**Hand-over after the visit to a lamp assembler**

They glue covers onto round LED bulbs by hand. The glue rings come out uneven and the last drop leaves a tail. They want a benchtop machine that lays one closed ring of glue on a round part while the operator loads and unloads by hand. We expect to sell about 200 a year to shops like theirs.

**The work**
- Parts up to 150 mm across; 50 mm tall and 2 kg with their nest. Glue rings 30 to 120 mm in diameter.
- The needle must lean in at 35 to 45 degrees from upright, set by the fitter for each part.
- Machine time of 5 seconds a part. The needle must rise at least 30 mm clear for unloading.
- No drip or tail when the ring closes.
- At least 2 litres of glue on board. The glue container must come out for washing.

**What it must fit**
- Their nests have a 6 mm pilot pin and four M3 screws on a 46 mm circle.
- Standard Luer-lock needles.
- Shop air at 0.4 to 0.6 MPa, and 230 V.
- Bench space 700 x 600 mm, under a shelf at 550 mm.
- No more than 22 kg in all, without glue.

**Rough use**
- People lean on things. A sideways push of 100 N on the glue head must not shift it.
- One stop button. After it is pressed, no glue flows and the needle is clear of the part.
- Indoor workshop, with glue drips everywhere.

**Money**
It has to sell at about 1,800 euros, so materials and work should stay under 900.

**Our means**
The usual for a small machine builder: welding, assembly, sheet metal, machining and painting in house or nearby. Outside suppliers do castings, plastic mouldings, extrusions, springs, rubber, circuit boards, grinding and plating, and catalogue houses supply air, drive and electrical parts.

The designer's answer:

## What the ring asks for

A 120 mm ring is 377 mm of bead. Laid in 2 s, that is one turn at 30 rpm. A 2 kg part 150 mm across has an inertia of ½ × 2 × 0.075² = 0.0056 kg m². Reaching 30 rpm in 0.1 s takes 0.18 N m, so torque is easy and smoothness matters more.

The hard load is the 100 N push on the head, because the head stands on adjustable clamps. The glue pressure sets the tank: 0.5 MPa working, a relief valve at 0.6, and 0.66 MPa with that valve at full flow.

## Turn the part, lean the needle

| Choice | Taken | Rejected, and why |
|---|---|---|
| Making the ring | The part turns | An orbiting needle would wind up its air and glue hoses every cycle |
| Spindle drive | Motor beside the spindle, 2:1 belt under the plate | In line: locknut at 18.6 mm, coupling of about 25 and motor of 49 need 93 mm below the plate's top, which stands 90 above the bench |
| Needle approach | One air slide along the needle | A motor and screw stop anywhere, but only two positions are needed and the cost aim rules them out |
| Glue supply | Pressure tank | 310 ml cartridges: seven for 2 litres |
| Housing | Plate, tank and control box as separate units | One cabinet puts mains beside the glue and makes one heavy lift |

At 35 degrees the slide's 50 mm stroke lifts the needle 50 × cos 35° = 41 mm and draws it back 29 mm. One axis does both jobs.

The plate is 400 x 280 x 10 mm aluminium, 2.9 kg. In steel it would weigh 8.6 kg and take an estimated 19 kg outfit past 22.

## A spindle sheltered from glue

The 12 mm shaft runs in two sealed 6001 bearings 23 mm apart. The part's full 20 N at a 75 mm radius gives 1.5 N m, or 65 N on each bearing, against a static rating above 2 kN. The 52 mm disc overhangs the 34 mm bearing neck by 9 mm, so drips fall outside it.

The stepper gives at most 1 N m, which the 20 and 40 tooth pulleys make 2 N m at the spindle. Eight microsteps give 3,200 steps a turn, or 0.12 mm on the largest ring. It runs without an encoder, which saves money. Slots under the motor tension the belt, and a folded guard covers it.

## Setting the head, and holding it

An 18 mm column carries a clamp for height and swing. A cross pivot in the same clamp gives the lean, 0 to 60 degrees, limited by two pins. A 16 mm rod through the pivot gives 60 mm of reach.

A nylon-tipped screw in the clamp drags on the column with about 30 N, set when the head is built, so the 12 N head stays up while the clamp is slack. The usual collar for an 18 mm column is 32 mm across and would foul the air slide, whose side passes 15 mm from the column's axis.

The 100 N push, with the slide out:

| Place | Load | Holds |
|---|---|---|
| Column clamp, at the customer's settings | 100 N × 178 mm = 18 N m | A black M6, class 12.9, at 16 N m gives 13.3 kN; 2 × 0.15 × 13.3 kN × 9 mm = 36 N m |
| Column clamp, full reach at 60 degrees | 100 N × 257 mm = 26 N m | 36 N m; a stainless M6 at 10 N m would give 22 and slip |
| Column in its foot | same | Three stainless M6 set screws at 5 N m: about 34 N m; two would give 22 and slip at full reach |
| Plate unit on the bench, about 7.3 kg | 100 N × 220 mm = 22 N m | Its weight, 71 N × 113 mm to the feet, gives only 8 N m, and loose it would tip. A bench screw through each foot's lug holds the other 14 N m, which is 62 N on the two feet that would lift |
| Rod, in twist | 100 N × 49 mm = 4.9 N m | A dog-point screw in a keyway, about 740 N on its 4 mm tip |
| Pivot in the clamp, pushed towards the column at 35 degrees | 100 N × 179 mm = 18 N m, at full reach 22 | Its own M6, also class 12.9 at 16 N m: 2 × 0.15 × 13.3 kN × 8 mm = 32 N m |
| Slide's two 5.95 mm rods | 100 N × 101 mm = 10 N m, and 100 N × 28 mm = 2.8 N m of twist | 245 MPa from bending, 340 or more with the twist, close to the yield of C45 with nothing in hand: they must be thicker |
| Air slide, along its axis at 45 degrees | 100 N × sin 45° = 71 N | 78 N at 0.5 MPa when out; but only 63 N at 0.4 MPa, and 50 N when drawn in at 0.5 MPa: in both it gives way |

The keyway has closed ends, so the same screw also limits the reach and stops the rod dropping out. Dowels locate the slide and valve, so the needle returns to its place after cleaning.

## A valve that sucks back

The stem opens downwards through its seat. When it rises 2 mm to close, it draws back up to π/4 × 4² × 2 = 25 mm³ of glue. A valve that closes downwards would push that drop out instead. The lift can be set from 0.5 to 2 mm in the frame's window.

An 18 mm piston opens it with 127 N at 0.5 MPa. At 0.4 MPa there is still 102 N against a spring of 59 N. When shut, the spring gives 45 N against at most 12 N from glue at 0.5 MPa, which leaves 33 N to close the valve without air; the drag of its five moving O-rings must be measured against that. The seat carries about 8 MPa, so it is acetal; PTFE would creep.

## The tank

At 0.66 MPa the lid is lifted by 0.66 × π/4 × 152² = 12 kN, or 3 kN on each of four M8 swing bolts (82 MPa). The 5 mm wall sees only 9 MPa; its thickness gives the gasket a rim to seal on. A stainless pot inside lifts out for washing.

## Pieces for 200 a year

Tooling does not pay here. A 20,000 euro mould for the box, spread over three years, adds 33 euros to each machine. The box is therefore folded sheet, which can also be earthed.

| Pieces | Material | Process, and what it asks |
|---|---|---|
| Base plate | 6061 | Milled from 10 mm tooling plate; outline and through holes from one side |
| Shaft, housing, spacers, disc, column foot, pivot boss | C45 | Turned; bearing seats in one chucking |
| Column, head rod | C45 | Bright bar, ground and chromed |
| Column clamp | C45 | Milled block, plain bores, sawn slits; its screw heads press with 300 MPa, and 6061 yields at 276 |
| Rod clamp, end plate, valve bracket, valve frame | 6061 | Milled blocks, plain bores; a sawn slit in the clamp |
| Valve cylinder, cap, body, nose | 6061 | Turned; ports milled afterwards |
| Valve piston, stem | 303 | Turned; the stem ground |
| Gland; seat; seal rings | Brass; acetal; PTFE | Turned from bar |
| Tank shell, bottom, lugs, lid | S235 | Sawn tube and laser-cut plate; all but the lid welded |
| Dip tube | 304 | Sawn tube, threaded |
| Box shell, walls, cover; belt guard | DC01, 1.2 mm | Laser-cut; all but the near wall folded |
| Control panel | 5052, 1.5 mm | Laser-cut |
| Regulator bracket; lid gasket; valve spring; controller board | S235; NBR; spring steel; FR4 | Laser-cut and bent; cut from sheet; coiled; etched |

Bought: motor, belt, pulleys, bearings, twin-rod slide, air valves, regulators, fittings, needle, pot, power supply, stepper driver and switches. The slide comes with its bushes, seals and bumpers.

## Air, glue and wires

Air passes a hand valve and a regulator to two solenoid valves on the plate. Four 4 mm tubes climb behind the head. The glue valve's pair hangs in a free bow to follow the stroke. A 6 mm hose brings the glue.

The stop button cuts 24 V to the stepper driver and both coils. The air valves then return, which shuts the glue and lifts the needle. The box's sockets have 2, 4 and 5 pins and the board's plugs 2 to 7 ways, no two alike, so none of these plugs fits a wrong place.

## Building and cleaning it

The spindle is built aside and bolted to the plate; then come motor, belt and guard, column foot, air parts, column and head. In the valve, the cap holds the piston while the stem is screwed in from below. The key screw goes in before the pivot's end screw. For cleaning, the nose cap unscrews, then the stop nut is slackened and the stem screwed out downwards, and the loose seat follows. The box's far wall comes off to give a straight driver access to the board.

Six 5 x 30 wood screws must come with the machine (they aren't among its parts yet), and its instructions must have them driven into the bench before it is plugged in. Four hold the plate's feet, by lugs that reach past the plate's edge so that a long driver gets at them from above. Two go through the box's floor, with the panel off: loose, the box tips under about 10 N on its panel.

## Check against the brief

| Target | Verdict |
|---|---|
| Part 150 mm across, 2 kg | Met: nearest obstacle, the motor's corner, is about 130 mm from the axis |
| 50 mm tall, rings 30 to 120 mm, lean 35 to 45° | Height and angle met: the worst case (30 mm ring, 35°) puts the clamp 397 mm above the bench; the column allows 409. At 45°, and on large rings, the needle leans mostly along the ring instead of towards its centre: to be tested. That is not leaning in: at 45° the needle lands at least 214 mm from the column, while the near side of a 120 mm ring lies at 145, so the column must stand about 70 mm farther from the spindle. This lifts the clamp by up to 70 / tan 35° = 100 mm, so plate, column length and reach must be worked out anew |
| Needle 30 mm clear | Met: 35 mm at 45° |
| 5 s machine time | To be tested with their glue; 2 s for the ring, 2 × 0.5 s for the slide and 0.3 s for the valve make 3.3 s |
| No tail | To be tested with their glue |
| 2 litres, washable container | Met: 2.7 litres to the brim |
| Nests and needles | Met for the 6 mm pilot bore, the four M3 threads on 46 mm and the Luer lock. The bore takes a pin up to 3.5 mm long: the buyer must be asked for the length of theirs |
| Air 0.4 to 0.6 MPa | At 0.4 the valve has 102 N against its spring's 59; whether the other 43 N cover the seal drag is to be measured. The slide's hold is missed at 0.4, as told below |
| 230 V | Met: the power supply turns 230 V into 24 V, 100 W |
| Glue drips | The disc shelters the spindle. The panel's keys and switches aren't specified as sealed: sealed ones or rubber boots must be chosen |
| 700 x 600 x 550 mm | As drawn it fits: about 620 x 510, 483 high at most. With the column moved, the clamp stands up to 497 high with tubes and rod above it: room under the shelf, and on the bench for the changed plate, to be checked |
| 22 kg | Estimated 19.3 before the changes still to come; to be weighed with them |
| 100 N push | Missed: the air slide gives way when drawn in, or at 0.4 MPa. It needs a larger bore and thicker rods, with room for its wider body. That hits fingers harder, so it needs a guard that keeps the needle up while open. Screwed to the bench, the plate unit stands, and column clamp, column foot and pivot hold on paper, at full reach too; the new slide's rods and bushes and the reach's thumb screw are to be tested. Once the column stands farther off, the head grows by up to 70 / sin 35° = 122 mm. At 35 degrees that puts the pivot 100 mm higher and takes its load at full reach to about 22 + 10 = 32 N m, all that it holds. At 60 degrees the column's load becomes 100 N × (257 + 122 × sin 60°) = 36 N m, all that its clamp holds and past the 34 of its foot, so the clamps and the foot must be worked out again with it |
| Stop button | Met by the circuit while there is air; to be tested |
| Under 900 euros | Not costed, which must be done before release; the bought slide, open-loop motor and folded box serve it |

Weak spots, both still open:
- If the air fails, the valve should shut but nothing lifts the needle. A spring must raise it; its force has to be worked out against weight and seal drag, and the slide's larger bore must make up for what the spring takes from its hold when out.
- The slide has no end sensor; the controller waits a set time, and can't tell if the needle is stuck up or down. The larger slide must have a sensor at each end, and the board inputs for them.

The model below doesn't yet have the column's new place, with the plate, reach and clamps to suit, nor the larger slide with its guard, lifting spring and end sensors, nor the bench screws, nor sealed or booted keys and switches. It isn't released without them.

design.py (build123d, millimetres) builds the pieces and their assembly, and ends with product, the parts list, where each made piece names the folder of its shop programs. Its other words: bodies: what moves as one, the first standing still; joins: how the copies of a body hold; joints: a tree, each at 0 in the pose drawn; holds_by: the pair that keeps a setting, or hand, or load; stops: copies that meet at the end of a range; couples: gears, screws, belts and cables; springs: their two ends; cables: drawn only; order: each copy with the way it comes from, and how far; show: about six seconds of the product at work; comes_out: pulls right out; in_place: wound, tied or threaded where it sits; carries: the load of its use; yearly: how many are made in a year; spec: the ratings, loads, sizes and flows of such a product; turn: leaves its place by turning; lead: screwed in along its way; drives: what moves each axis; tools: tool points with their payload. Part 1 of 4:

FILE: design.py
"""Benchtop circular glue dispenser: work plate with spindle and glue head, control box, pressure tank."""
from collections import namedtuple
from math import acos, atan2, cos, degrees, hypot, radians, sin, sqrt, tan

from build123d import *


# ---------------------------------------------------------------- shop standards
FIT = 0.05  # play of a sliding or running fit, taken off the shaft
LEAD = 0.5  # lead-in chamfer
BREAK = 0.3  # lead-in on small pieces
POINT = tan(radians(20))  # height of a 140 degree drill point over its radius
RUN_OUT = 2  # pitches drilled beyond a blind thread
SLIT = 1.5
Thread = namedtuple("Thread", "d pitch core clear")
M3, M4, M5 = Thread(3, 0.5, 2.5, 3.4), Thread(4, 0.7, 3.3, 4.5), Thread(5, 0.8, 4.2, 5.5)
M6, M8, M10 = Thread(6, 1, 5, 6.6), Thread(8, 1.25, 6.8, 9), Thread(10, 1.5, 8.5, 11)
M6F, M7F, M8F = Thread(6, 0.75, 5.25, 6.4), Thread(7, 0.75, 6.25, 7.4), Thread(8, 0.75, 7.25, 8.4)
M12F, M20F, M22F = Thread(12, 1, 11, 12.4), Thread(20, 1, 19, 20.5), Thread(22, 1, 21, 22.5)
M12G = Thread(12, 1.5, 10.5, 12.4)  # cable gland
G18, G14 = Thread(9.728, 0.907, 8.8, 10), Thread(13.157, 1.337, 11.8, 13.5)  # ISO 228 pipe threads
COUNTERBORE = {M3: (5.8, 3), M4: (7.5, 4), M5: (9.5, 5), M6: (10.5, 6)}  # diameter, depth
SINK_D = 6.72  # ISO 10642 M3
DOWEL_D, DOWEL_L = 3, 10  # ISO 2338
DOWEL_TIGHT, DOWEL_FREE, DOWEL_PILOT = DOWEL_D - 0.025, DOWEL_D + FIT, DOWEL_D - 0.2
Groove = namedtuple("Groove", "d z0 z1")


def circle_of(diameter, count, start=0):
    return [(diameter / 2 * cos(radians(start + 360 * k / count)), diameter / 2 * sin(radians(start + 360 * k / count))) for k in range(count)]


def corners_of(dx, dy):
    return [(-dx / 2, -dy / 2), (dx / 2, -dy / 2), (dx / 2, dy / 2), (-dx / 2, dy / 2)]


def shifted(points, by):
    return [(x + by[0], y + by[1]) for x, y in points]


def contour(*corners, bore=False):
    """A turned outline from bottom to top as (diameter, z); a third number chamfers that corner."""
    face = 10 if bore else -10
    row = [(corners[0][0] + face, corners[0][1]), *corners, (corners[-1][0] + face, corners[-1][1])]
    points = []
    for before, (d, z, *size), after in zip(row, row[1:], row[2:]):
        for other in (before, after) if size else ():
            part = size[0] / hypot((other[0] - d) / 2, other[1] - z)
            points.append((d + (other[0] - d) * part, z + (other[1] - z) * part))
        points += [] if size else [(d, z)]
    return points


# ---------------------------------------------------------------- plate and belt drive
DECK = 90  # top of the plate above the bench
PLATE_L, PLATE_W, PLATE_T, PLATE_CORNER = 400, 280, 10, 1
FOOT_INSET = 27
FOOT_LUG, FOOT_LUG_W = 38, 16  # the hole for a screw into the bench lies outside the plate's edge
FEET = corners_of(PLATE_L - 2 * FOOT_INSET, PLATE_W - 2 * FOOT_INSET)
SPINDLE_AT, MOTOR_AT, COLUMN_AT = (0, -55), (100, 80), (-131, 106)
MOTOR_W, MOTOR_HOLES, MOTOR_PILOT, MOTOR_SHAFT = 56.4, 47.14, 38.1, 8  # NEMA 23
MOTOR_FLANGE, MOTOR_STACK, MOTOR_H = 5, 36, 49
MOTOR_SCREWS = shifted(corners_of(MOTOR_HOLES, MOTOR_HOLES), MOTOR_AT)
MOTOR_WINDOW, TENSION_TRAVEL = 38.5, 5  # slots that tension the belt
BELT_SPAN = hypot(MOTOR_AT[0] - SPINDLE_AT[0], MOTOR_AT[1] - SPINDLE_AT[1])
BELT_ANGLE = degrees(atan2(MOTOR_AT[1] - SPINDLE_AT[1], MOTOR_AT[0] - SPINDLE_AT[0]))
BELT_PITCH, BELT_W, BELT_BACK, BELT_Z = 3, 9, 1.2, -25  # HTD 426-3M under the plate
MOTOR_TEETH, SPINDLE_TEETH = 20, 40
PULLEY_W, PULLEY_HUB_D, PULLEY_HUB_L = 12, 20, 7
FLAT = 0.5  # depth of a set screw's flat
SHEET, BEND_R = 1.2, 1.2  # belt guard and control box
GUARD_X0, GUARD_X1, GUARD_W, GUARD_H, GUARD_HUB_HOLE = -22, 183, 50, 25, 25  # belt guard; x runs from spindle to motor
GUARD_FLANGE_END, GUARD_SPAN, GUARD_FLAP, GUARD_GAP, GUARD_THREAD = 140, 74, 4.5, 1, 6
GUARD_SCREWS = shifted(corners_of(110, 63), (65, 0))
GUARD_HOLES = shifted([(x * cos(radians(BELT_ANGLE)) - y * sin(radians(BELT_ANGLE)), x * sin(radians(BELT_ANGLE)) + y * cos(radians(BELT_ANGLE))) for x, y in GUARD_SCREWS], SPINDLE_AT)

# ---------------------------------------------------------------- spindle (z from the top of the plate)
JOURNAL, BEARING_D, BEARING_W = 12, 28, 8  # two 6001-2RS
BEARINGS_Z = (-11, 12)
SPACER_L = BEARINGS_Z[1] - BEARINGS_Z[0] - BEARING_W
NECK_D, FLANGE_D, FLANGE_T, HOUSING_TOP, HOUSING_BOTTOM, LIP_D = 34, 54, 7, 24, -13, 24
HOUSING_SCREWS = circle_of(44, 4)
HOUSING_OUT = contour((NECK_D - FIT, HOUSING_BOTTOM, LEAD), (NECK_D - FIT, 0), (FLANGE_D, 0, BREAK), (FLANGE_D, FLANGE_T, BREAK), (NECK_D, FLANGE_T), (NECK_D, HOUSING_TOP, LEAD))
HOUSING_IN = contour((LIP_D, HOUSING_BOTTOM), (LIP_D, BEARINGS_Z[0]), (BEARING_D, BEARINGS_Z[0]), (BEARING_D, HOUSING_TOP, LEAD), bore=True)
CIRCLIP_GROOVE = Groove(29.4, BEARINGS_Z[1] + BEARING_W, BEARINGS_Z[1] + BEARING_W + 1.3)  # DIN 472
DISC_D, DISC_T, DISC_Z, DISC_SOCKET, DISC_PILOT = 52, 10, 25, 7, 6
DISC_HOLES, DISC_TURN = circle_of(46, 4, 45), -57  # M3 for the part's nest
DISC_SCREW_Z, DISC_SCREW_FREE = 3.5, 11
DISC_OUT = contour((DISC_D, 0, BREAK), (DISC_D, DISC_T, BREAK))
DISC_IN = contour((JOURNAL, 0, LEAD), (JOURNAL, DISC_SOCKET), (DISC_PILOT, DISC_SOCKET), (DISC_PILOT, DISC_T, BREAK), bore=True)
COLLAR_D, PULLEY_SEAT, LOCKNUT_T = 16, 10, 7.6  # shaft
SHAFT_TOP, SHAFT_SHOULDER = DISC_Z + DISC_SOCKET - LEAD, BELT_Z + PULLEY_W / 2
SHAFT_BOTTOM = SHAFT_SHOULDER - PULLEY_W - PULLEY_HUB_L - 1
SHAFT_RELIEF = Groove(10.4, BEARINGS_Z[0] - 1, BEARINGS_Z[0] + 1)
SHAFT_OUT = contour((PULLEY_SEAT - FIT, SHAFT_BOTTOM, LEAD), (PULLEY_SEAT - FIT, SHAFT_SHOULDER), (JOURNAL, SHAFT_SHOULDER, LEAD), (JOURNAL, CIRCLIP_GROOVE.z0), (COLLAR_D, CIRCLIP_GROOVE.z0),
                    (COLLAR_D, DISC_Z), (JOURNAL - FIT, DISC_Z), (JOURNAL - FIT, SHAFT_TOP, LEAD))
SHAFT_FLATS = [(PULLEY_SEAT / 2 - FLAT, SHAFT_BOTTOM, SHAFT_BOTTOM + 9), (JOURNAL / 2 - FLAT, DISC_Z + 1, SHAFT_TOP)]  # x, from, to
INNER_SPACER_BORE, OUTER_SPACER_D = JOURNAL + 0.1, BEARING_D - 0.1  # spacers
INNER_SPACER_IN = contour((INNER_SPACER_BORE, 0, BREAK), (INNER_SPACER_BORE, SPACER_L, BREAK), bore=True)
OUTER_SPACER_OUT = contour((OUTER_SPACER_D, 0, BREAK), (OUTER_SPACER_D, SPACER_L, BREAK))

# ---------------------------------------------------------------- column and clamps
COLUMN_D, COLUMN_L = 18, 332
SOCKET_D, SOCKET_T, HUB_D, HUB_H = 58, 8, 30, 36
SOCKET_CIRCLE, SOCKET_TURN, HUB_SCREWS_Z = 45, -45, (13, 21.5, 30)
SOCKET_SCREWS, COLUMN_HOLES = circle_of(SOCKET_CIRCLE, 4, -SOCKET_TURN), circle_of(SOCKET_CIRCLE, 4)
SOCKET_OUT = contour((SOCKET_D, 0, BREAK), (SOCKET_D, SOCKET_T, LEAD), (HUB_D, SOCKET_T), (HUB_D, HUB_H, LEAD))
SOCKET_IN = contour((COLUMN_D, 0, LEAD), (COLUMN_D, HUB_H, LEAD), bore=True)
COLUMN_OUT = contour((COLUMN_D - FIT, 0, 1), (COLUMN_D - FIT, COLUMN_L, 1))
CLAMP_Z, SWING, TILT = 383, -36, 35  # the head's setting
CLAMP_X0, CLAMP_X1, CLAMP_W, CLAMP_H = -44, 15, 40, 25
PIVOT_X, PIVOT_D, PIVOT_PINCH_X = -25, 16, -38
COLUMN_PINCH_Y, COLUMN_PINCH_THREAD = 13.5, 12.5
DRAG_SCREW_L = 10  # its nylon tip rubs on the column and keeps the head up while the clamp is slack
BOSS_D, BOSS_L, BOSS_ROD_Z, SHANK_L, SHANK_THREAD = 26, 29, 15, CLAMP_W + 0.2, 17
BOSS_OUT = contour((PIVOT_D - FIT, -SHANK_L, LEAD), (PIVOT_D - FIT, 0), (BOSS_D, 0, BREAK), (BOSS_D, BOSS_L, BREAK))
TILT_RANGE, STOP_PIN_D, STOP_PIN_R, STOP_SLOT, STOP_SLOT_DEPTH = 60, 3, 10.5, 3.2, 4
STOP_PINS, STOP_TURNS = circle_of(2 * STOP_PIN_R, 2), (0, 180)
STOP_PIN_HOLE, STOP_SLOT_ARC = STOP_PIN_D - 0.025, (0.5, TILT_RANGE - 0.5)
ROD_D, ROD_L, ROD_TOP = 16, 180, 68  # the top stands so far above the pivot
ROD_OUT = contour((ROD_D - FIT, 0, LEAD), (ROD_D - FIT, ROD_L, LEAD))
REACH, KEYWAY_W, KEYWAY_FLOOR = (-6, 54), 4 + FIT, 5  # a closed keyway behind the rod keeps it from turning and from dropping
KEYWAY_Z, KEYWAY_TRAVEL = ROD_L - ROD_TOP + sum(REACH) / 2, REACH[1] - REACH[0]
KEY_SCREW_L, DOG_D, DOG_L, DOG_PLAY = 10, 4, 3, 0.2  # its key is a dog-point screw at the end of the boss's hollow shank
KEY_SCREW_Z = BOSS_ROD_Z - KEYWAY_FLOOR - DOG_PLAY - KEY_SCREW_L
KEY_THREAD_Z = KEY_SCREW_Z - 1
SADDLE_X0, SADDLE_STEP, SADDLE_X1, SADDLE_W, SADDLE_L, SADDLE_PINCH_X = -19, 6, 13, 28, 28, -13  # rod clamp

# ---------------------------------------------------------------- twin-rod cylinder, bought (z from the body's front face, rearward)
SLIDE_T, SLIDE_W, SLIDE_L, SLIDE_FRONT, STROKE = 16, 40, 102, 142, 50
SLIDE_BORE, SLIDE_DEPTH, SLIDE_ROD_D, BORES_Y = 10, 99, 6, (-8, 8)
SLIDE_MOUNT_Z, SLIDE_MOUNT_Y, SLIDE_SIDE_HOLE = 50, (-16, 16), (-4, 3, 4)  # side hole: x, diameter, depth
SLIDE_PORTS_Z, PORT_THREAD, CROSS_D, CROSS_DEPTH = (13.5, 96), 4.5, 3, 25
SENSOR_W, SENSOR_DEPTH, SENSOR_HOLE, SENSOR_HOLES_Z = 2, 2, (4.5, 3.5), (9, 89)
GUIDE_L, PISTON_D = 16, SLIDE_BORE - 2 * FIT
SLIDE_ROOM = [(SLIDE_ROD_D, 0), (SLIDE_ROD_D, GUIDE_L - 5), (8, GUIDE_L - 5), (8, GUIDE_L), (SLIDE_BORE, GUIDE_L), (SLIDE_BORE, SLIDE_DEPTH)]
END_GAP, END_T, END_X0, END_X1, END_W, END_RECESS = 6, 5, -8, 14, 38, 1.5
SLIDE_ROD_END, SLIDE_ROD_THREAD = -END_GAP - END_RECESS, 8
SLIDE_ROD_OUT = contour((SLIDE_ROD_D - FIT, SLIDE_ROD_END, LEAD), (SLIDE_ROD_D - FIT, GUIDE_L + STROKE), (PISTON_D, GUIDE_L + STROKE), (PISTON_D, SLIDE_DEPTH, 1))
SLIDE_DOWELS, SLIDE_DOWEL_OUT = [(-16, 9), (16, -9)], 4  # y, z from the mounting screws; how far they stand out
BRACKET_T, BRACKET_W, BRACKET_L = 8, 34, 30
BRACKET_X, BRACKET_SCREWS_Y, BRACKET_THREAD = END_X1 - BRACKET_T / 2, (-9.5, 9.5), 8
BRACKET_HOLES_Z, VALVE_SCREWS_Y, SPARE_HOLES_Y = -16, (-6, 6), (-13.5, 13.5)
END_DOWELS_Y, END_DOWEL_HOLE = (-14, 14), (5.5, 7)  # reamed and drilled depth in the bracket
VALVE_DOWELS_Z, VALVE_DOWEL_OUT = (-9, 9), 3.5  # from the valve's screws: it goes back to its place after cleaning

# ---------------------------------------------------------------- suck-back glue valve (z from the top of its frame)
FRAME_BACK, FRAME_SPINE, FRAME_FRONT, FRAME_W, FRAME_L, FRAME_R = -14, -9, 10, 20, 37, 2
WINDOW_TOP, WINDOW_BOTTOM, FRAME_SCREWS_Z, FRAME_NUT_T, FRAME_BORE = -7, -31, -18, 3, 12.1
VALVE_LIFT, VALVE_BORE, VALVE_SHANK, STEM_D = 2, 18, 7, 4
SLIDING_GAP = 2.65
AIR_D, AIR_SHOULDER, AIR_TOP, AIR_FLOOR, AIR_NECK = 25, 10, 18, 10.5, -10.5
# The closing spring presses with 45 N when shut and 59 N when open, against 12 N of glue and the seals' drag
SPRING_WIRE, SPRING_D, SPRING_COILS, SPRING_FREE, SPRING_SEAT, SPRING_POCKET = 1.3, 12.5, 3, 17, 2, 13
AIR_OUT = contour((M12F.d, AIR_NECK, LEAD), (M12F.d, 0), (AIR_D, 0, BREAK), (AIR_D, AIR_SHOULDER, BREAK), (M22F.d, AIR_SHOULDER), (M22F.d, AIR_TOP, LEAD))
AIR_IN = contour((VALVE_SHANK, AIR_NECK, BREAK), (VALVE_SHANK, SPRING_SEAT, LEAD), (SPRING_POCKET, SPRING_SEAT), (SPRING_POCKET, AIR_FLOOR), (VALVE_BORE, AIR_FLOOR), (VALVE_BORE, AIR_TOP, LEAD), bore=True)
AIR_GROOVE, AIR_NECK_THREAD = Groove(20, AIR_SHOULDER, AIR_SHOULDER + 2.2), -5
AIR_PORT_Z, AIR_PORT_FACE, AIR_PORT_THREAD, PORT_SPOT = 5, 11.5, 6, 11
CAP_SEAL_D, CAP_THREAD_Z, CAP_CEILING, CAP_SHOULDER, CAP_TOP, CAP_FLATS = 22.4, 12.4, 19, 22, 25.5, 13
CAP_OUT = contour((AIR_D, AIR_SHOULDER, BREAK), (AIR_D, CAP_SHOULDER, 1.5), (16, CAP_SHOULDER), (16, CAP_TOP, BREAK))
CAP_IN = contour((CAP_SEAL_D, AIR_SHOULDER, BREAK), (CAP_SEAL_D, CAP_THREAD_Z), (M22F.d, CAP_THREAD_Z), (M22F.d, CAP_CEILING), (M5.d, CAP_CEILING), (M5.d, CAP_TOP), bore=True)
CAP_RELIEF = Groove(CAP_SEAL_D, CAP_CEILING - 2, CAP_CEILING)
PLUNGER_END, PLUNGER_PAD, PLUNGER_TOP, PLUNGER_THREAD, PAD_D = -15, AIR_FLOOR + VALVE_LIFT, CAP_CEILING - 0.5, 7, 15  # valve piston
PLUNGER_FLATS, PLUNGER_FLATS_L, SPRING_L = 5.5, 4, PLUNGER_PAD - SPRING_SEAT
PLUNGER_OUT = contour((VALVE_SHANK - FIT, PLUNGER_END, BREAK), (VALVE_SHANK - FIT, PLUNGER_PAD), (PAD_D, PLUNGER_PAD), (PAD_D, PLUNGER_PAD + 0.5), (VALVE_BORE - 2 * FIT, PLUNGER_PAD + 0.5, BREAK), (VALVE_BORE - 2 * FIT, PLUNGER_TOP, BREAK))
PLUNGER_GROOVE, SHANK_GROOVE = Groove(VALVE_BORE - SLIDING_GAP, 14.5, 16.5), Groove(VALVE_SHANK - SLIDING_GAP, -2, 0)
BODY_D, BODY_NECK, BODY_END, BODY_NECK_THREAD = 19, -27, -58, -33
PACKING_D, PACKING_TOP, PACKING_LEAD, PACKING_BOTTOM, RING_T, STEM_CORD = STEM_D + SLIDING_GAP, -31.7, 0.6, -40.5, 1, 1.5
CHAMBER_D, CHAMBER_TOP, SEAT_Z, SEAT_T, SEAT_CONE = 4.8, -41.5, -50, 2.5, 1
SEAT_BORE = CHAMBER_D
PACKING_THREAD, NOSE_THREAD = 3.5, 6
BODY_OUT = contour((BODY_D, BODY_END, LEAD), (BODY_D, -FRAME_L, BREAK), (M12F.d, -FRAME_L), (M12F.d, BODY_NECK, LEAD))
BODY_IN = contour((M12F.d, BODY_END), (M12F.d, BODY_END + NOSE_THREAD), (M12F.core, BODY_END + NOSE_THREAD), (M12F.core, SEAT_Z), (CHAMBER_D, SEAT_Z), (CHAMBER_D, CHAMBER_TOP), (STEM_D + 0.2, CHAMBER_TOP),
                  (STEM_D + 0.2, PACKING_BOTTOM), (PACKING_D, PACKING_BOTTOM), (PACKING_D, PACKING_TOP - PACKING_LEAD), (M8F.core, PACKING_TOP), (M8F.core, BODY_NECK - PACKING_THREAD), (M8F.d, BODY_NECK - PACKING_THREAD), (M8F.d, BODY_NECK), bore=True)
INLET_Z, INLET_FACE = -44, 8
RING = (PACKING_D - 0.2, STEM_D + 0.2)  # loose PTFE spacers: the O-rings between them seal
SEAL_ROOM = 1.7
PACKING_STEP = RING_T + SEAL_ROOM
FOLLOWER_END, FOLLOWER_HEAD, FOLLOWER_TOP, FOLLOWER_FLATS = PACKING_BOTTOM + 3 * PACKING_STEP, -25.5, -23.5, 9  # valve gland
FOLLOWER_OUT = contour((PACKING_D - 2 * FIT, FOLLOWER_END), (PACKING_D - 2 * FIT, -30), (M8F.d, -30, LEAD), (M8F.d, FOLLOWER_HEAD), (10.4, FOLLOWER_HEAD), (10.4, FOLLOWER_TOP, BREAK))
FOLLOWER_IN = contour((STEM_D + 0.1, FOLLOWER_END), (STEM_D + 0.1, FOLLOWER_TOP), bore=True)
FOLLOWER_RELIEF = Groove(6.8, FOLLOWER_HEAD - 1.5, FOLLOWER_HEAD)
SEAT_OUT = contour((M12F.core - 0.1, 0), (M12F.core - 0.1, SEAT_T, BREAK))
SEAT_IN = contour((SEAT_BORE, 0, SEAT_CONE), (SEAT_BORE, SEAT_T), bore=True)
SEAT_FACE = SEAT_Z - SEAT_T
STEM_HEAD_D, STEM_END, STEM_SLOT, STEM_TOP, STEM_THREAD, STEM_LEAD = 7, -54, 1, -10, 10, 1.5  # the head is slotted for a screwdriver
STEM_CONE = SEAT_FACE + SEAT_CONE + (SEAT_BORE - STEM_D) / 2  # where the 90 degree cone leaves the stem
STEM_NECK = STEM_TOP - STEM_THREAD  # the M3 thread passes clear through the seals, and a slim cone opens them
STEM_OUT = contour((STEM_HEAD_D, STEM_END, 0.8), (STEM_HEAD_D, STEM_CONE - (STEM_HEAD_D - STEM_D) / 2), (STEM_D, STEM_CONE), (STEM_D, STEM_NECK - STEM_LEAD), (M3.d, STEM_NECK), (M3.d, STEM_TOP, BREAK))
NOSE_D, NOSE_SHOULDER, NOSE_END, NOSE_BORE, NOSE_FLOOR = 16, BODY_END - 0.2, -63, 8, -57.5  # the nose bears on the seat alone, so it can be drawn up again
NOSE_MOUTH, NOSE_LEAD = Groove(5.5, NOSE_END, NOSE_END + 1.6), 0.4  # for the O-ring in the adapter's relief
NOSE_OUT = contour((NOSE_D, NOSE_END, LEAD), (NOSE_D, NOSE_SHOULDER), (M12F.d, NOSE_SHOULDER), (M12F.d, SEAT_FACE - 1.2), (10.6, SEAT_FACE - 0.5), (10.6, SEAT_FACE))
NOSE_IN = contour((NOSE_MOUTH.d, NOSE_END, NOSE_LEAD), (NOSE_MOUTH.d, NOSE_MOUTH.z1), (M5.d, NOSE_MOUTH.z1), (M5.d, NOSE_FLOOR), (NOSE_BORE, NOSE_FLOOR), (NOSE_BORE, SEAT_FACE), bore=True)
NOSE_RELIEF, NOSE_FLATS = Groove(10.6, NOSE_SHOULDER, NOSE_SHOULDER + 1.5), 14
# Adapter and needle meet in a Luer lock to ISO 80369-7: a 6% cone, and two lugs in a two-start thread
LUER_D, LUER_MOUTH, LUER_L, LUER_TAPER, LUER_PROUD, LUER_TIP = 3.97, 4.3, 7.5, 0.06, 2.1, -74.5
LOCK_ROOT, LOCK_CREST, LOCK_LEAD, LOCK_RIDGE = 8, 7, 5, (0.5, 1)  # ridge: width at crest and root
HUB_LUGS, HUB_LUG_W, HUB_LUG_T, HUB_BARREL = 7.8, 2.7, 0.8, 6.4
LOCK_D, LOCK_TOP, LOCK_FLOOR, LOCK_END = 9.6, -66, LUER_TIP + LUER_L, LUER_TIP + LUER_PROUD
ADAPTER_TOP, ADAPTER_BORE, ADAPTER_FLATS, ADAPTER_RELIEF = NOSE_FLOOR - 0.2, 2, 7, Groove(3.9, NOSE_END, NOSE_MOUTH.z1)
ADAPTER_OUT = contour((LUER_D, LUER_TIP), (LUER_D + LUER_L * LUER_TAPER, LOCK_FLOOR), (LOCK_ROOT, LOCK_FLOOR), (LOCK_ROOT, LOCK_END), (LOCK_D, LOCK_END, BREAK), (LOCK_D, LOCK_TOP, LEAD), (M5.d, LOCK_TOP), (M5.d, ADAPTER_TOP, LEAD))
HUB_TOP, HUB_GRIP, HUB_END, NEEDLE_TIP = LUER_TIP + (LUER_MOUTH - LUER_D) / LUER_TAPER, LOCK_END - 0.6, -81, -93.5
HUB_RINGS_Z = (-77.5, -79)
RIDGE_Z = HUB_TOP - HUB_LUG_T - 0.74  # the ridge's middle where it passes under a lug

# ---------------------------------------------------------------- air supply
TUBE, SUPPLY_TUBE = 4, 6
MANIFOLD_AT, MANIFOLD_W, MANIFOLD_L, MANIFOLD_H = (-174.5, 65), 32, 46, 15
MANIFOLD_SCREWS, STATIONS_Y, EXHAUSTS_X = [(7.4, -19.7), (-7.4, 19.7)], (-8.5, 8.5), (-12.5, 12.5)
SOLENOID_L, SOLENOID_W, SOLENOID_H, SOLENOID_PORTS_X = 30, 15, 23, (-5.5, 5.5)
SOLENOID_SCREWS = [(-12, -4.5), (12, 4.5)]
COIL_OUTLET = Pos(44, 0, 26.5) * Rot(0, 90, 0)
REGULATOR_AT, REGULATOR_W, REGULATOR_SHOULDER = (-112, 164, 84), 24, 17
ANGLE_T, ANGLE_W, ANGLE_REACH, ANGLE_DROP = 2.5, 29, 38.5, 23.5  # regulator bracket
ANGLE_CORNER, ANGLE_SCREWS_X, ANGLE_THREAD = 12, (-8, 8), 9.5
ANGLE_TOP = REGULATOR_AT[2] + REGULATOR_SHOULDER + ANGLE_T
ANGLE_SCREWS_Z, ANGLE_HOLE_Y = DECK - PLATE_T / 2 - ANGLE_TOP, REGULATOR_AT[1] - PLATE_W / 2

# ---------------------------------------------------------------- pressure tank
TANK_AT, TANK_D, TANK_WALL, LID_Z = (-315, 246), 152, 5, 218
TANK_BORE = TANK_D - 2 * TANK_WALL
TANK_SEAT_D, TANK_BOTTOM_D, TANK_BOTTOM_T, TANK_BOTTOM_Z = 143.5, 143, 8, 6  # the bottom lies against a bored shoulder
LID_D, LID_T, EAR_REACH, EAR_W, EAR_BLEND, EAR_CORNER = 160, 10, 102, 28, 20, 6
BOLT_R, BOLT_SLOT, BOLT_L, HINGE_Z, BOLT_TURNS = 88, 9, 60, 185, (0, 90, 180, 270)
LID_GROOVE, LID_GROOVE_DEPTH, GASKET, GASKET_T, GASKET_SQUEEZE = (154, 140), 4, (152, 138.5), 3, 0.5  # the gasket is stretched onto the groove's inner wall
TANK_H = LID_Z + LID_GROOVE_DEPTH - GASKET_T + GASKET_SQUEEZE
TANK_IN = [(TANK_SEAT_D, 0), (TANK_SEAT_D, TANK_BOTTOM_Z + TANK_BOTTOM_T), (TANK_BORE, TANK_BOTTOM_Z + TANK_BOTTOM_T), (TANK_BORE, TANK_H)]
AIR_INLET_AT, RELIEF_AT, VENT_AT = (-39, 42), (-39, -39), (39, 42)
LUG_T, LUG_GAP, HINGE_PIN, EYE_D, EYE_W = 4, 10, 8, 18, 9
HINGE_GRIP = LUG_GAP + 2 * LUG_T
HINGE_GROOVE = Groove(6, -HINGE_GRIP - 1.55, -HINGE_GRIP - 0.8)  # DIN 6799
LUG_ROOT = sqrt((TANK_D / 2) ** 2 - (LUG_GAP / 2) ** 2) - BOLT_R
LUG_OUTLINE = [(LUG_ROOT, -20), (-4, -20), (9, -3), (9, 10), (LUG_ROOT, 10)]  # about the hinge
POT_D, POT_H, POT_WALL, POT_RIM = 135, 195, 0.6, 140  # the glue stands in a pot that lifts out
DIP_D, DIP_WALL, DIP_L, DIP_THREAD = 8, 1.5, 208, 10
DIP_OUT = contour((DIP_D, 0), (DIP_D, DIP_L, LEAD))
PIPE_L, PORT_L = 55, 6  # standpipe; thread of G1/8 fittings

# ---------------------------------------------------------------- control box (from its near lower left corner)
BOX_AT, BOX_W, BOX_L, BOX_H, BOX_SLOPE, BOX_LIP = (-351, -109), 100, 210, 260, 45, 8
BOX_FOOT_D, BOX_FOOT_H, BOX_FEET = 10, 3, shifted(corners_of(86, 186), (49, BOX_L / 2))
BENCH_HOLES = [(15, 45), (15, 175)]  # for two screws into the bench, driven through the panel's window; loose, the box tips under 10 N
BOX_OUTLINE = [(0, BOX_H - BOX_SLOPE - BOX_LIP), (0, BOX_H - BOX_SLOPE), (BOX_SLOPE, BOX_H), (BOX_W, BOX_H), (BOX_W, 0), (0, 0)]
COVER_Z0, COVER_Z1, COVER_FLANGE, COVER_TAB, COVER_TAB_W = 2, BOX_OUTLINE[0][1] - 0.8, 8.5, 31, 12
COVER_PLAY, COVER_HOLE, COVER_STUD = 0.25, 4, (60, 80)
COVER_SCREWS = [(24, 102), (24, 198)]
PRESS_HOLE = 4.2  # M3 clinch nuts and standoffs
BOARD_AT, BOARD_L, BOARD_W, BOARD_T, STANDOFF_L = (49.5, 165.5), 83, 55, 1.6, 8  # board
BOARD_HOLES, BOARD_HOLE_D = corners_of(75, 47), 3.2
BOARD_PLUGS = {"supply": (-35, 8), "coils": (-12, 22), "driver": (7.25, 22), "pedal": (22.75, 22), "display": (-13.5, -22), "keys": (12, -22)}
SOCKETS, GLAND_AT, SPARE_HOLE = [(61, 49), (61, 30), (41, 30)], (82, 32), (21, 31, 7)  # GX12: coils, motor, pedal
WALL_SCREWS = [(195, 78), (195, 160)]  # y, z on the back: they hold the far wall, which comes off so that a driver reaches board and sockets
WALL_PLAY, WALL_FLANGE, WALL_CORNER, WALL_STUD = 0.5, 23, 3, (60, 120)
WALL_SLOT = 1.2  # the wall slides on its screws, 0.8 each way, and is set against the cover, whatever bends and weld have made of the length
EARTH_SCREWS = [(77, 111), (86, 113)]  # y, z on the back
SUPPLY_AT, SUPPLY_HOLES, TERMINAL_AT, TERMINAL_HOLES, DRIVER_AT, DRIVER_HOLES = (62, 128), 100, (50, 36), 44, (14.5, 115), 82  # on the bottom, screwed from below
SUPPLY_POLES, FLOOR_THREAD = dict(live=-18, neutral=-9, earth=0, minus=9, plus=18), 6
FLOOR_SCREWS = [*shifted([(0, -SUPPLY_HOLES / 2), (0, SUPPLY_HOLES / 2)], SUPPLY_AT), *shifted([(-TERMINAL_HOLES / 2, 0), (TERMINAL_HOLES / 2, 0)], TERMINAL_AT),
                *shifted([(0, -DRIVER_HOLES / 2), (0, DRIVER_HOLES / 2)], DRIVER_AT)]
PANEL_L, PANEL_W, PANEL_T, PANEL_WINDOW = 196, 54, 1.5, (162, 34)
PANEL_SCREWS = [(-86, 0), (86, 0)]
DISPLAY_X, DISPLAY_WINDOW, DISPLAY_SCREWS_X = -50, (44, 20), (-27, 27)
KEYS_X, KEYS_Y, TOGGLES_Y = (-10, 5, 20), 8, -9
ROCKER_X, ROCKER_WINDOW, STOP_X = 39, (12.9, 19.2), 59
EARTH_STUD, TOOTHED_T, LUG_SHEET = (74, 8), 0.4, 0.8  # behind the panel

ON_TOP = (Align.CENTER, Align.CENTER, Align.MIN)
BELOW = (Align.CENTER, Align.CENTER, Align.MAX)


# ================================================================ features
def facing(origin, way):
    """A place whose z axis looks along way."""
    return Location(Plane(origin, z_dir=way))


def half_section(outside, inside=None):
    inside = inside or [(0, outside[0][1]), (0, outside[-1][1])]
    points = list(dict.fromkeys((d / 2, 0, z) for d, z in [*outside, *reversed(inside)]))
    return Face(Wire.make_polygon(points))


def groove_section(groove, to):
    return half_section([(groove.d, groove.z0), (groove.d, groove.z1)], [(to, groove.z0), (to, groove.z1)])


def sink(*outline):
    """Takes a turned shape out of the piece at each of the current locations."""
    add(Solid.revolve(half_section(outline), 360, Axis.Z), mode=Mode.SUBTRACT)


def drilled(d, depth, point=False):
    sink((0, -depth - point * POINT * d / 2), (d, -depth), (d, 0))


def reamed(d, depth):
    sink(*contour((d, -depth, LEAD), (d, 0, LEAD), bore=True))


def tapped(thread, depth):
    floor = depth + RUN_OUT * thread.pitch
    sink((0, -floor - POINT * thread.core / 2), (thread.core, -floor), (thread.core, -depth), (thread.d, -depth), (thread.d, 0))


def counterbored(thread, depth):
    d, deep = COUNTERBORE[thread]
    sink((thread.clear, -depth), (thread.clear, -deep), (d, -deep), (d, 0))


def block(x, y, z, mode=Mode.ADD):
    """A box between limits on each axis."""
    add(Solid.make_box(x[1] - x[0], y[1] - y[0], z[1] - z[0], Plane((x[0], y[0], z[0]))), mode=mode)


def peg(d, z0, z1, mode=Mode.ADD):
    add(Solid.make_cylinder(d / 2, z1 - z0, Plane((0, 0, z0))), mode=mode)


def hexagon(flats, z0, z1, mode=Mode.ADD):
    points = [(x, y, z0) for x, y in circle_of(flats / cos(radians(30)), 6)]
    add(Solid.extrude(Face(Wire.make_polygon(points)), (0, 0, z1 - z0)), mode=mode)


def about(size):
    return -size / 2, size / 2


def make_round(outside, inside=None):
    with BuildPart() as piece:
        revolve(half_section(outside, inside), Axis.Z)
    return piece.part


def make_ring(outside, bore, length):
    with BuildPart() as ring:
        Cylinder(outside / 2, length, align=ON_TOP)
        Hole(bore / 2)
    return ring.part


# ================================================================ plate and spindle
def make_base_plate():
    with BuildPart() as plate:
        Box(PLATE_L, PLATE_W, PLATE_T, align=BELOW)
        fillet(plate.edges().filter_by(Axis.Z), PLATE_CORNER)
        chamfer(plate.edges().group_by(Axis.Z)[-1], LEAD)
        with Locations(*FEET):
            drilled(M10.d, PLATE_T)
        with Locations(SPINDLE_AT):
            sink(*contour((NECK_D, -PLATE_T), (NECK_D, 0, LEAD), bore=True))
        for thread, holes, centre in ((M4, HOUSING_SCREWS, SPINDLE_AT), (M5, COLUMN_HOLES, COLUMN_AT), (M3, MANIFOLD_SCREWS, MANIFOLD_AT)):
            with Locations(*shifted(holes, centre)):
                drilled(thread.d, PLATE_T)
        with BuildSketch():
            with Locations(MOTOR_AT):
                SlotCenterToCenter(TENSION_TRAVEL, MOTOR_WINDOW, rotation=BELT_ANGLE)
            with Locations(*MOTOR_SCREWS):
                SlotCenterToCenter(TENSION_TRAVEL, M4.clear, rotation=BELT_ANGLE)
        extrude(amount=-PLATE_T, mode=Mode.SUBTRACT)
        with Locations(*[facing((REGULATOR_AT[0] + x, PLATE_W / 2, -PLATE_T / 2), (0, 1, 0)) for x in ANGLE_SCREWS_X]):
            tapped(M4, ANGLE_THREAD)
        with Locations(*[facing((x, y, -PLATE_T), (0, 0, -1)) for x, y in GUARD_HOLES]):
            tapped(M3, GUARD_THREAD)
    return plate.part


def make_belt_guard():
    wall, outer = GUARD_W / 2, BEND_R + SHEET
    with BuildPart() as guard:
        with BuildSketch(Plane.YZ.offset(GUARD_X0)):
            with BuildLine():
                upper = [(-GUARD_SPAN / 2, 0), (SHEET - wall, 0), (SHEET - wall, SHEET - GUARD_H), (0, SHEET - GUARD_H)]
                lower = [(-GUARD_SPAN / 2, -SHEET), (-wall, -SHEET), (-wall, -GUARD_H), (0, -GUARD_H)]
                FilletPolyline(*upper, radius=[outer, BEND_R])
                FilletPolyline(*lower, radius=[BEND_R, outer])
                Line(upper[0], lower[0])
                Line(upper[-1], lower[-1])
            make_face()
            mirror(about=Plane.YZ)
        extrude(amount=GUARD_X1 - GUARD_X0)
        block((GUARD_FLANGE_END, GUARD_X1), about(GUARD_SPAN), (-outer - GUARD_GAP, 0), Mode.SUBTRACT)
        with BuildSketch(Plane.XZ):
            with Locations(((GUARD_X0 + GUARD_X1) / 2, 0)):
                RectangleRounded(GUARD_X1 - GUARD_X0 + 2 * GUARD_FLAP, 2 * GUARD_H, outer)
                RectangleRounded(GUARD_X1 - GUARD_X0 + 2 * (GUARD_FLAP - SHEET), 2 * (GUARD_H - SHEET), BEND_R, mode=Mode.SUBTRACT)
            with Locations((0, -GUARD_GAP)):
                Rectangle(4 * GUARD_X1, 2 * GUARD_H, align=(Align.CENTER, Align.MIN), mode=Mode.SUBTRACT)
        extrude(amount=wall - outer, both=True)
        Hole(GUARD_HUB_HOLE / 2)
        with Locations(*GUARD_SCREWS):
            Hole(M4.d / 2)
    return guard.part


def make_spindle_housing():
    with BuildPart() as housing:
        revolve(half_section(HOUSING_OUT, HOUSING_IN), Axis.Z)
        revolve(groove_section(CIRCLIP_GROOVE, LIP_D), Axis.Z, mode=Mode.SUBTRACT)
        with Locations(*[(x, y, FLANGE_T) for x, y in HOUSING_SCREWS]):
            counterbored(M4, FLANGE_T)
    return housing.part


def make_spindle_shaft():
    with BuildPart() as shaft:
        revolve(half_section(SHAFT_OUT), Axis.Z)
        revolve(groove_section(SHAFT_RELIEF, COLLAR_D), Axis.Z, mode=Mode.SUBTRACT)
        for x, z0, z1 in SHAFT_FLATS:
            block((x, COLLAR_D), about(COLLAR_D), (z0, z1), Mode.SUBTRACT)
    return shaft.part


def make_inner_spacer():
    return make_round([(COLLAR_D, 0), (COLLAR_D, SPACER_L)], INNER_SPACER_IN)


def make_outer_spacer():
    return make_round(OUTER_SPACER_OUT, [(LIP_D, 0), (LIP_D, SPACER_L)])


def make_fixture_disc():
    with BuildPart() as disc:
        revolve(half_section(DISC_OUT, DISC_IN), Axis.Z)
        with Locations(*[(x, y, DISC_T) for x, y in DISC_HOLES]):
            drilled(M3.d, DISC_T)
        with Locations(facing((DISC_D / 2, 0, DISC_SCREW_Z), (1, 0, 0))):  # set screw
            drilled(M4.d, DISC_D / 2)
            drilled(M4.clear, DISC_SCREW_FREE, point=True)
    return disc.part


# ================================================================ column and clamps
def make_column_foot():
    with BuildPart() as foot:
        revolve(half_section(SOCKET_OUT, SOCKET_IN), Axis.Z)
        with Locations(*[(x, y, SOCKET_T) for x, y in SOCKET_SCREWS]):
            counterbored(M5, SOCKET_T)
        with Locations(*[facing((HUB_D / 2, 0, z), (1, 0, 0)) for z in HUB_SCREWS_Z]):
            drilled(M6.d, HUB_D / 2)
    return foot.part


def make_column():
    return make_round(COLUMN_OUT)


def make_head_rod():
    with BuildPart() as rod:
        revolve(half_section(ROD_OUT), Axis.Z)
        with BuildSketch(Plane((0, KEYWAY_FLOOR, KEYWAY_Z), x_dir=(0, 0, 1), z_dir=(0, 1, 0))):
            SlotCenterToCenter(KEYWAY_TRAVEL, KEYWAY_W)
        extrude(amount=ROD_D / 2, mode=Mode.SUBTRACT)
    return rod.part


def make_column_clamp():
    with BuildPart() as clamp:
        block((CLAMP_X0, CLAMP_X1), about(CLAMP_W), about(CLAMP_H))
        with Locations((0, 0, CLAMP_H / 2)):
            reamed(COLUMN_D, CLAMP_H)
        with Locations(facing((PIVOT_X, -CLAMP_W / 2, 0), (0, -1, 0))):
            reamed(PIVOT_D, CLAMP_W)
        block(about(SLIT), (0, CLAMP_W), about(CLAMP_H), Mode.SUBTRACT)
        with Locations(facing((CLAMP_X1, COLUMN_PINCH_Y, 0), (1, 0, 0))):
            counterbored(M6, CLAMP_X1)
        with Locations(facing((0, COLUMN_PINCH_Y, 0), (1, 0, 0))):
            tapped(M6, COLUMN_PINCH_THREAD)
        with Locations(facing((0, -CLAMP_W / 2, 0), (0, -1, 0))):  # drag screw
            drilled(M6.d, CLAMP_W / 2)
        block((CLAMP_X0, PIVOT_X), about(CLAMP_W), about(SLIT), Mode.SUBTRACT)  # the tilt's slit and screw
        with Locations((PIVOT_PINCH_X, 0, CLAMP_H / 2)):
            drilled(M6.d, CLAMP_H / 2)
        with Locations((PIVOT_PINCH_X, 0, 0)):
            drilled(M6.clear, CLAMP_H / 2)
        with BuildSketch(Plane((PIVOT_X, -CLAMP_W / 2, 0), x_dir=(1, 0, 0), z_dir=(0, -1, 0))):
            for turn in STOP_TURNS:
                with BuildLine():
                    arc = CenterArc((0, 0), STOP_PIN_R, turn + STOP_SLOT_ARC[0], STOP_SLOT_ARC[1] - STOP_SLOT_ARC[0])
                SlotArc(arc, STOP_SLOT)
        extrude(amount=-STOP_SLOT_DEPTH, mode=Mode.SUBTRACT)
    return clamp.part


def make_pivot_boss():
    with BuildPart() as boss:
        revolve(half_section(BOSS_OUT), Axis.Z)
        with Locations(facing((0, BOSS_D / 2, BOSS_ROD_Z), (0, 1, 0))):
            drilled(ROD_D, BOSS_D)
        with Locations((0, 0, BOSS_L)):
            drilled(M6.d, BOSS_L - BOSS_ROD_Z)
        with Locations(facing((0, 0, -SHANK_L), (0, 0, -1))):
            drilled(M8.d, SHANK_THREAD)
            drilled(M8.core, SHANK_L + KEY_THREAD_Z, point=True)
            drilled(M6.d, SHANK_L + BOSS_ROD_Z)
        with Locations(*[(x, y, BOSS_L) for x, y in STOP_PINS]):
            drilled(STOP_PIN_HOLE, BOSS_L)
    return boss.part


def make_rod_clamp():
    with BuildPart() as clamp:
        block((SADDLE_X0, SADDLE_STEP), about(SADDLE_W), about(SADDLE_L))
        block((SADDLE_STEP, SADDLE_X1), about(SLIDE_W), about(SADDLE_L))
        with Locations((0, 0, SADDLE_L / 2)):
            reamed(ROD_D, SADDLE_L)
        block((SADDLE_X0, 0), about(SLIT), about(SADDLE_L), Mode.SUBTRACT)
        with Locations(facing((SADDLE_PINCH_X, -SADDLE_W / 2, 0), (0, -1, 0))):
            counterbored(M5, SADDLE_W / 2)
            drilled(M5.d, SADDLE_W)
        with Locations(*[facing((SADDLE_X1, y, 0), (1, 0, 0)) for y in SLIDE_MOUNT_Y]):
            drilled(M3.d, SADDLE_X1 - SADDLE_STEP)
        with Locations(*[facing((SADDLE_X1, y, z), (1, 0, 0)) for y, z in SLIDE_DOWELS]):
            drilled(DOWEL_TIGHT, SADDLE_X1 - SADDLE_STEP)
    return clamp.part


# ================================================================ slide
def make_slide_body():
    with BuildPart() as body:
        Box(SLIDE_T, SLIDE_W, SLIDE_L, align=ON_TOP)
        with Locations(*[(0, y) for y in BORES_Y]):
            sink(*SLIDE_ROOM)
        with Locations(*[facing((-SLIDE_T / 2, y, SLIDE_MOUNT_Z + z), (-1, 0, 0)) for y, z in SLIDE_DOWELS]):
            drilled(DOWEL_FREE, SLIDE_DOWEL_OUT + LEAD)
        with Locations(*[facing((0, -SLIDE_W / 2, z), (0, -1, 0)) for z in SLIDE_PORTS_Z]):  # each port feeds both bores
            tapped(M5, PORT_THREAD)
            drilled(CROSS_D, CROSS_DEPTH)
        with Locations(*[facing((SLIDE_T / 2, y, SLIDE_MOUNT_Z), (1, 0, 0)) for y in SLIDE_MOUNT_Y]):
            counterbored(M3, SLIDE_T)
        with Locations(facing((SLIDE_SIDE_HOLE[0], -SLIDE_W / 2, SLIDE_MOUNT_Z), (0, -1, 0))):
            drilled(*SLIDE_SIDE_HOLE[1:])
        block((SLIDE_T / 2 - SENSOR_DEPTH, SLIDE_T / 2), about(SENSOR_W), (0, SLIDE_L), Mode.SUBTRACT)
        with Locations(*[facing((SLIDE_T / 2, 0, z), (1, 0, 0)) for z in SENSOR_HOLES_Z]):
            drilled(*SENSOR_HOLE)
    return body.part


def make_slide_rod():
    with BuildPart() as rod:
        revolve(half_section(SLIDE_ROD_OUT), Axis.Z)
        with Locations(facing((0, 0, SLIDE_ROD_END), (0, 0, -1))):
            tapped(M3, SLIDE_ROD_THREAD)
    return rod.part


def make_end_plate():
    with BuildPart() as plate:
        block((END_X0, END_X1), about(END_W), (-END_T, 0))
        chamfer(plate.edges().filter_by(Axis.Z), 1)
        with Locations(*[(0, y) for y in BORES_Y]):
            drilled(SLIDE_ROD_D, END_RECESS)
        with Locations(*[facing((0, y, -END_T), (0, 0, -1)) for y in BORES_Y]):
            CounterSinkHole(M3.clear / 2, SINK_D / 2, counter_sink_angle=90)
        with Locations(*[(BRACKET_X, y) for y in BRACKET_SCREWS_Y]):
            drilled(M3.clear, END_T)
        with Locations(*[(BRACKET_X, y) for y in END_DOWELS_Y]):
            drilled(DOWEL_TIGHT, END_T)
    return plate.part

def make_valve_bracket():
    with BuildPart() as bracket:
        Box(BRACKET_T, BRACKET_W, BRACKET_L, align=BELOW)
        with Locations(*[(0, y) for y in BRACKET_SCREWS_Y]):
            tapped(M3, BRACKET_THREAD)
        with Locations(*[facing((BRACKET_T / 2, y, BRACKET_HOLES_Z), (1, 0, 0)) for y in VALVE_SCREWS_Y + SPARE_HOLES_Y]):
            drilled(M3.d, BRACKET_T)
        with Locations(*[(0, y) for y in END_DOWELS_Y]):
            drilled(DOWEL_FREE, END_DOWEL_HOLE[0])
            drilled(DOWEL_PILOT, END_DOWEL_HOLE[1], point=True)
        with Locations(*[facing((BRACKET_T / 2, 0, BRACKET_HOLES_Z + z), (1, 0, 0)) for z in VALVE_DOWELS_Z]):
            drilled(DOWEL_TIGHT, BRACKET_T)
    return bracket.part


# ================================================================ glue valve
def make_valve_frame():
    with BuildPart() as frame:
        block((FRAME_BACK, FRAME_FRONT), about(FRAME_W), (-FRAME_L, 0))
        fillet(frame.edges().filter_by(Axis.Z).group_by(Axis.X)[-1], FRAME_R)
        block((FRAME_SPINE, FRAME_FRONT), about(FRAME_W), (WINDOW_BOTTOM, WINDOW_TOP), Mode.SUBTRACT)
        reamed(FRAME_BORE, FRAME_L)
        with Locations(*[facing((FRAME_SPINE, y, FRAME_SCREWS_Z), (1, 0, 0)) for y in VALVE_SCREWS_Y]):
            drilled(M3.clear, FRAME_SPINE - FRAME_BACK)
        with Locations(*[facing((FRAME_SPINE, 0, FRAME_SCREWS_Z + z), (1, 0, 0)) for z in VALVE_DOWELS_Z]):
            drilled(DOWEL_FREE, FRAME_SPINE - FRAME_BACK)
    return frame.part


def make_valve_cylinder():
    with BuildPart() as cylinder:
        revolve(half_section(AIR_OUT, AIR_IN), Axis.Z)
        revolve(groove_section(AIR_GROOVE, AIR_D), Axis.Z, mode=Mode.SUBTRACT)
        block(about(AIR_D), (AIR_PORT_FACE, AIR_D), (0, AIR_SHOULDER), Mode.SUBTRACT)  # closing port
        with Locations(facing((0, AIR_PORT_FACE, AIR_PORT_Z), (0, 1, 0))):
            drilled(M5.d, AIR_PORT_THREAD)
    return cylinder.part


def make_valve_cap():
    with BuildPart() as cap:
        revolve(half_section(CAP_OUT, CAP_IN), Axis.Z)
        revolve(groove_section(CAP_RELIEF, VALVE_BORE), Axis.Z, mode=Mode.SUBTRACT)
        with PolarLocations(CAP_FLATS / 2, 2):
            block((0, AIR_D), about(AIR_D), (CAP_SHOULDER, CAP_TOP), Mode.SUBTRACT)
    return cap.part


def make_valve_piston():
    with BuildPart() as piston:
        revolve(half_section(PLUNGER_OUT), Axis.Z)
        revolve(groove_section(PLUNGER_GROOVE, VALVE_BORE), Axis.Z, mode=Mode.SUBTRACT)
        revolve(groove_section(SHANK_GROOVE, VALVE_SHANK), Axis.Z, mode=Mode.SUBTRACT)
        with Locations(facing((0, 0, PLUNGER_END), (0, 0, -1))):
            tapped(M3, PLUNGER_THREAD)
        with PolarLocations(PLUNGER_FLATS / 2, 2, 90):
            block((0, VALVE_SHANK), about(VALVE_SHANK), (PLUNGER_END, PLUNGER_END + PLUNGER_FLATS_L), Mode.SUBTRACT)
    return piston.part


def make_valve_spring():
    return make_ring(SPRING_D, SPRING_D - 2 * SPRING_WIRE, SPRING_L)


def make_valve_stem():
    with BuildPart() as stem:
        revolve(half_section(STEM_OUT), Axis.Z)
        block(about(2 * STEM_HEAD_D), about(STEM_SLOT), (STEM_END, STEM_END + STEM_SLOT), Mode.SUBTRACT)
    return stem.part


def make_valve_body():
    with BuildPart() as body:
        revolve(half_section(BODY_OUT, BODY_IN), Axis.Z)
        with Locations(facing((0, INLET_FACE, INLET_Z), (0, 1, 0))):  # glue inlet
            peg(PORT_SPOT, 0, BODY_D, Mode.SUBTRACT)
            drilled(M5.d, PORT_THREAD)
            drilled(M5.core, INLET_FACE)
    return body.part


def make_seal_ring():
    return make_ring(*RING, RING_T)


def make_valve_gland():
    with BuildPart() as gland:
        revolve(half_section(FOLLOWER_OUT, FOLLOWER_IN), Axis.Z)
        revolve(groove_section(FOLLOWER_RELIEF, M10.d), Axis.Z, mode=Mode.SUBTRACT)
        hexagon(FOLLOWER_FLATS, FOLLOWER_END, FOLLOWER_TOP, Mode.INTERSECT)
    return gland.part


def make_valve_seat():
    return make_round(SEAT_OUT, SEAT_IN)


def make_nose_cap():
    with BuildPart() as nose:
        revolve(half_section(NOSE_OUT, NOSE_IN), Axis.Z)
        revolve(groove_section(NOSE_RELIEF, NOSE_D), Axis.Z, mode=Mode.SUBTRACT)
        block(about(NOSE_FLATS), about(BODY_D), (NOSE_END, SEAT_FACE), Mode.INTERSECT)
    return nose.part


def make_regulator_bracket():
    with BuildPart() as bracket:
        with BuildSketch(Plane.YZ) as side:
            Polygon((0, 0), (0, -ANGLE_DROP), (ANGLE_T, -ANGLE_DROP), (ANGLE_T, -ANGLE_T), (ANGLE_REACH, -ANGLE_T), (ANGLE_REACH, 0), align=None)
            fillet(side.vertices().sort_by_distance((0, 0, 0))[0], 2 * ANGLE_T)
            fillet(side.vertices().sort_by_distance((ANGLE_T, -ANGLE_T, 0))[0], ANGLE_T)
        extrude(amount=ANGLE_W / 2, both=True)
        fillet(bracket.edges().filter_by(Axis.Z).group_by(Axis.Y)[-1], ANGLE_CORNER)
        with Locations((0, ANGLE_HOLE_Y)):
            drilled(M20F.clear, ANGLE_T)
        with Locations(*[facing((x, ANGLE_T, ANGLE_SCREWS_Z), (0, 1, 0)) for x in ANGLE_SCREWS_X]):
            drilled(M4.clear, ANGLE_T)
    return bracket.part


# ================================================================ tank
def make_tank_shell():
    return make_round([(TANK_D, 0), (TANK_D, TANK_H)], TANK_IN)


def make_tank_bottom():
    with BuildPart() as bottom:
        Cylinder(TANK_BOTTOM_D / 2, TANK_BOTTOM_T, align=ON_TOP)
    return bottom.part


def make_tank_lug():
    with BuildPart() as lug:
        with BuildSketch() as outline:
            Polygon(*LUG_OUTLINE, align=None)
            fillet(outline.vertices().filter_by(lambda v: v.X > LUG_ROOT + 1), 2)
            Circle(HINGE_PIN / 2 + 0.25, mode=Mode.SUBTRACT)
        extrude(amount=LUG_T)
    return lug.part


def make_tank_lid():
    with BuildPart() as lid:
        with BuildSketch() as outline:
            Circle(LID_D / 2)
            Rectangle(2 * EAR_REACH, EAR_W)
            Rectangle(EAR_W, 2 * EAR_REACH)
            fillet(outline.vertices().filter_by(lambda v: hypot(v.X, v.Y) < BOLT_R and min(abs(v.X), abs(v.Y)) > 1), EAR_BLEND)
            fillet(outline.vertices().filter_by(lambda v: hypot(v.X, v.Y) > EAR_REACH), EAR_CORNER)
            with PolarLocations(EAR_REACH, len(BOLT_TURNS)):
                SlotCenterToCenter(2 * (EAR_REACH - BOLT_R), BOLT_SLOT, mode=Mode.SUBTRACT)
        extrude(amount=LID_T)
        revolve(groove_section(Groove(LID_GROOVE[0], 0, LID_GROOVE_DEPTH), LID_GROOVE[1]), Axis.Z, mode=Mode.SUBTRACT)
        Hole(G14.d / 2)
        with Locations(AIR_INLET_AT, RELIEF_AT, VENT_AT):
            Hole(G18.d / 2)
    return lid.part


def make_lid_gasket():
    return make_ring(*GASKET, GASKET_T)


def make_glue_pot():
    bore = POT_D - 2 * POT_WALL
    return make_round(contour((POT_D, 0, 3), (POT_D, POT_H - 2), (POT_RIM, POT_H - 2, LEAD), (POT_RIM, POT_H, LEAD)), [(0, POT_WALL), *contour((bore, POT_WALL, 2.7), (bore, POT_H))])


def make_dip_tube():
    return make_round(DIP_OUT, [(DIP_D - 2 * DIP_WALL, 0), (DIP_D - 2 * DIP_WALL, DIP_L)])


# ================================================================ control box
SLOPE = Plane((BOX_SLOPE / 2, BOX_L / 2, BOX_H - BOX_SLOPE / 2), x_dir=(0, -1, 0), z_dir=(-1, 0, 1))
WALL_INSET, WALL_BEND = SHEET + WALL_PLAY, BOX_W - 2 * SHEET - BEND_R
WALL_MITRE = WALL_INSET * tan(radians(22.5))
WALL_OUTLINE = [(WALL_BEND, BOX_H - WALL_CORNER), (WALL_BEND - WALL_CORNER, BOX_H - WALL_INSET), (BOX_SLOPE + WALL_MITRE, BOX_H - WALL_INSET), (WALL_INSET, BOX_H - BOX_SLOPE - WALL_MITRE),
                (WALL_INSET, COVER_Z1), (0, COVER_Z1), (0, WALL_INSET), (WALL_BEND - WALL_CORNER, WALL_INSET), (WALL_BEND, WALL_CORNER)]
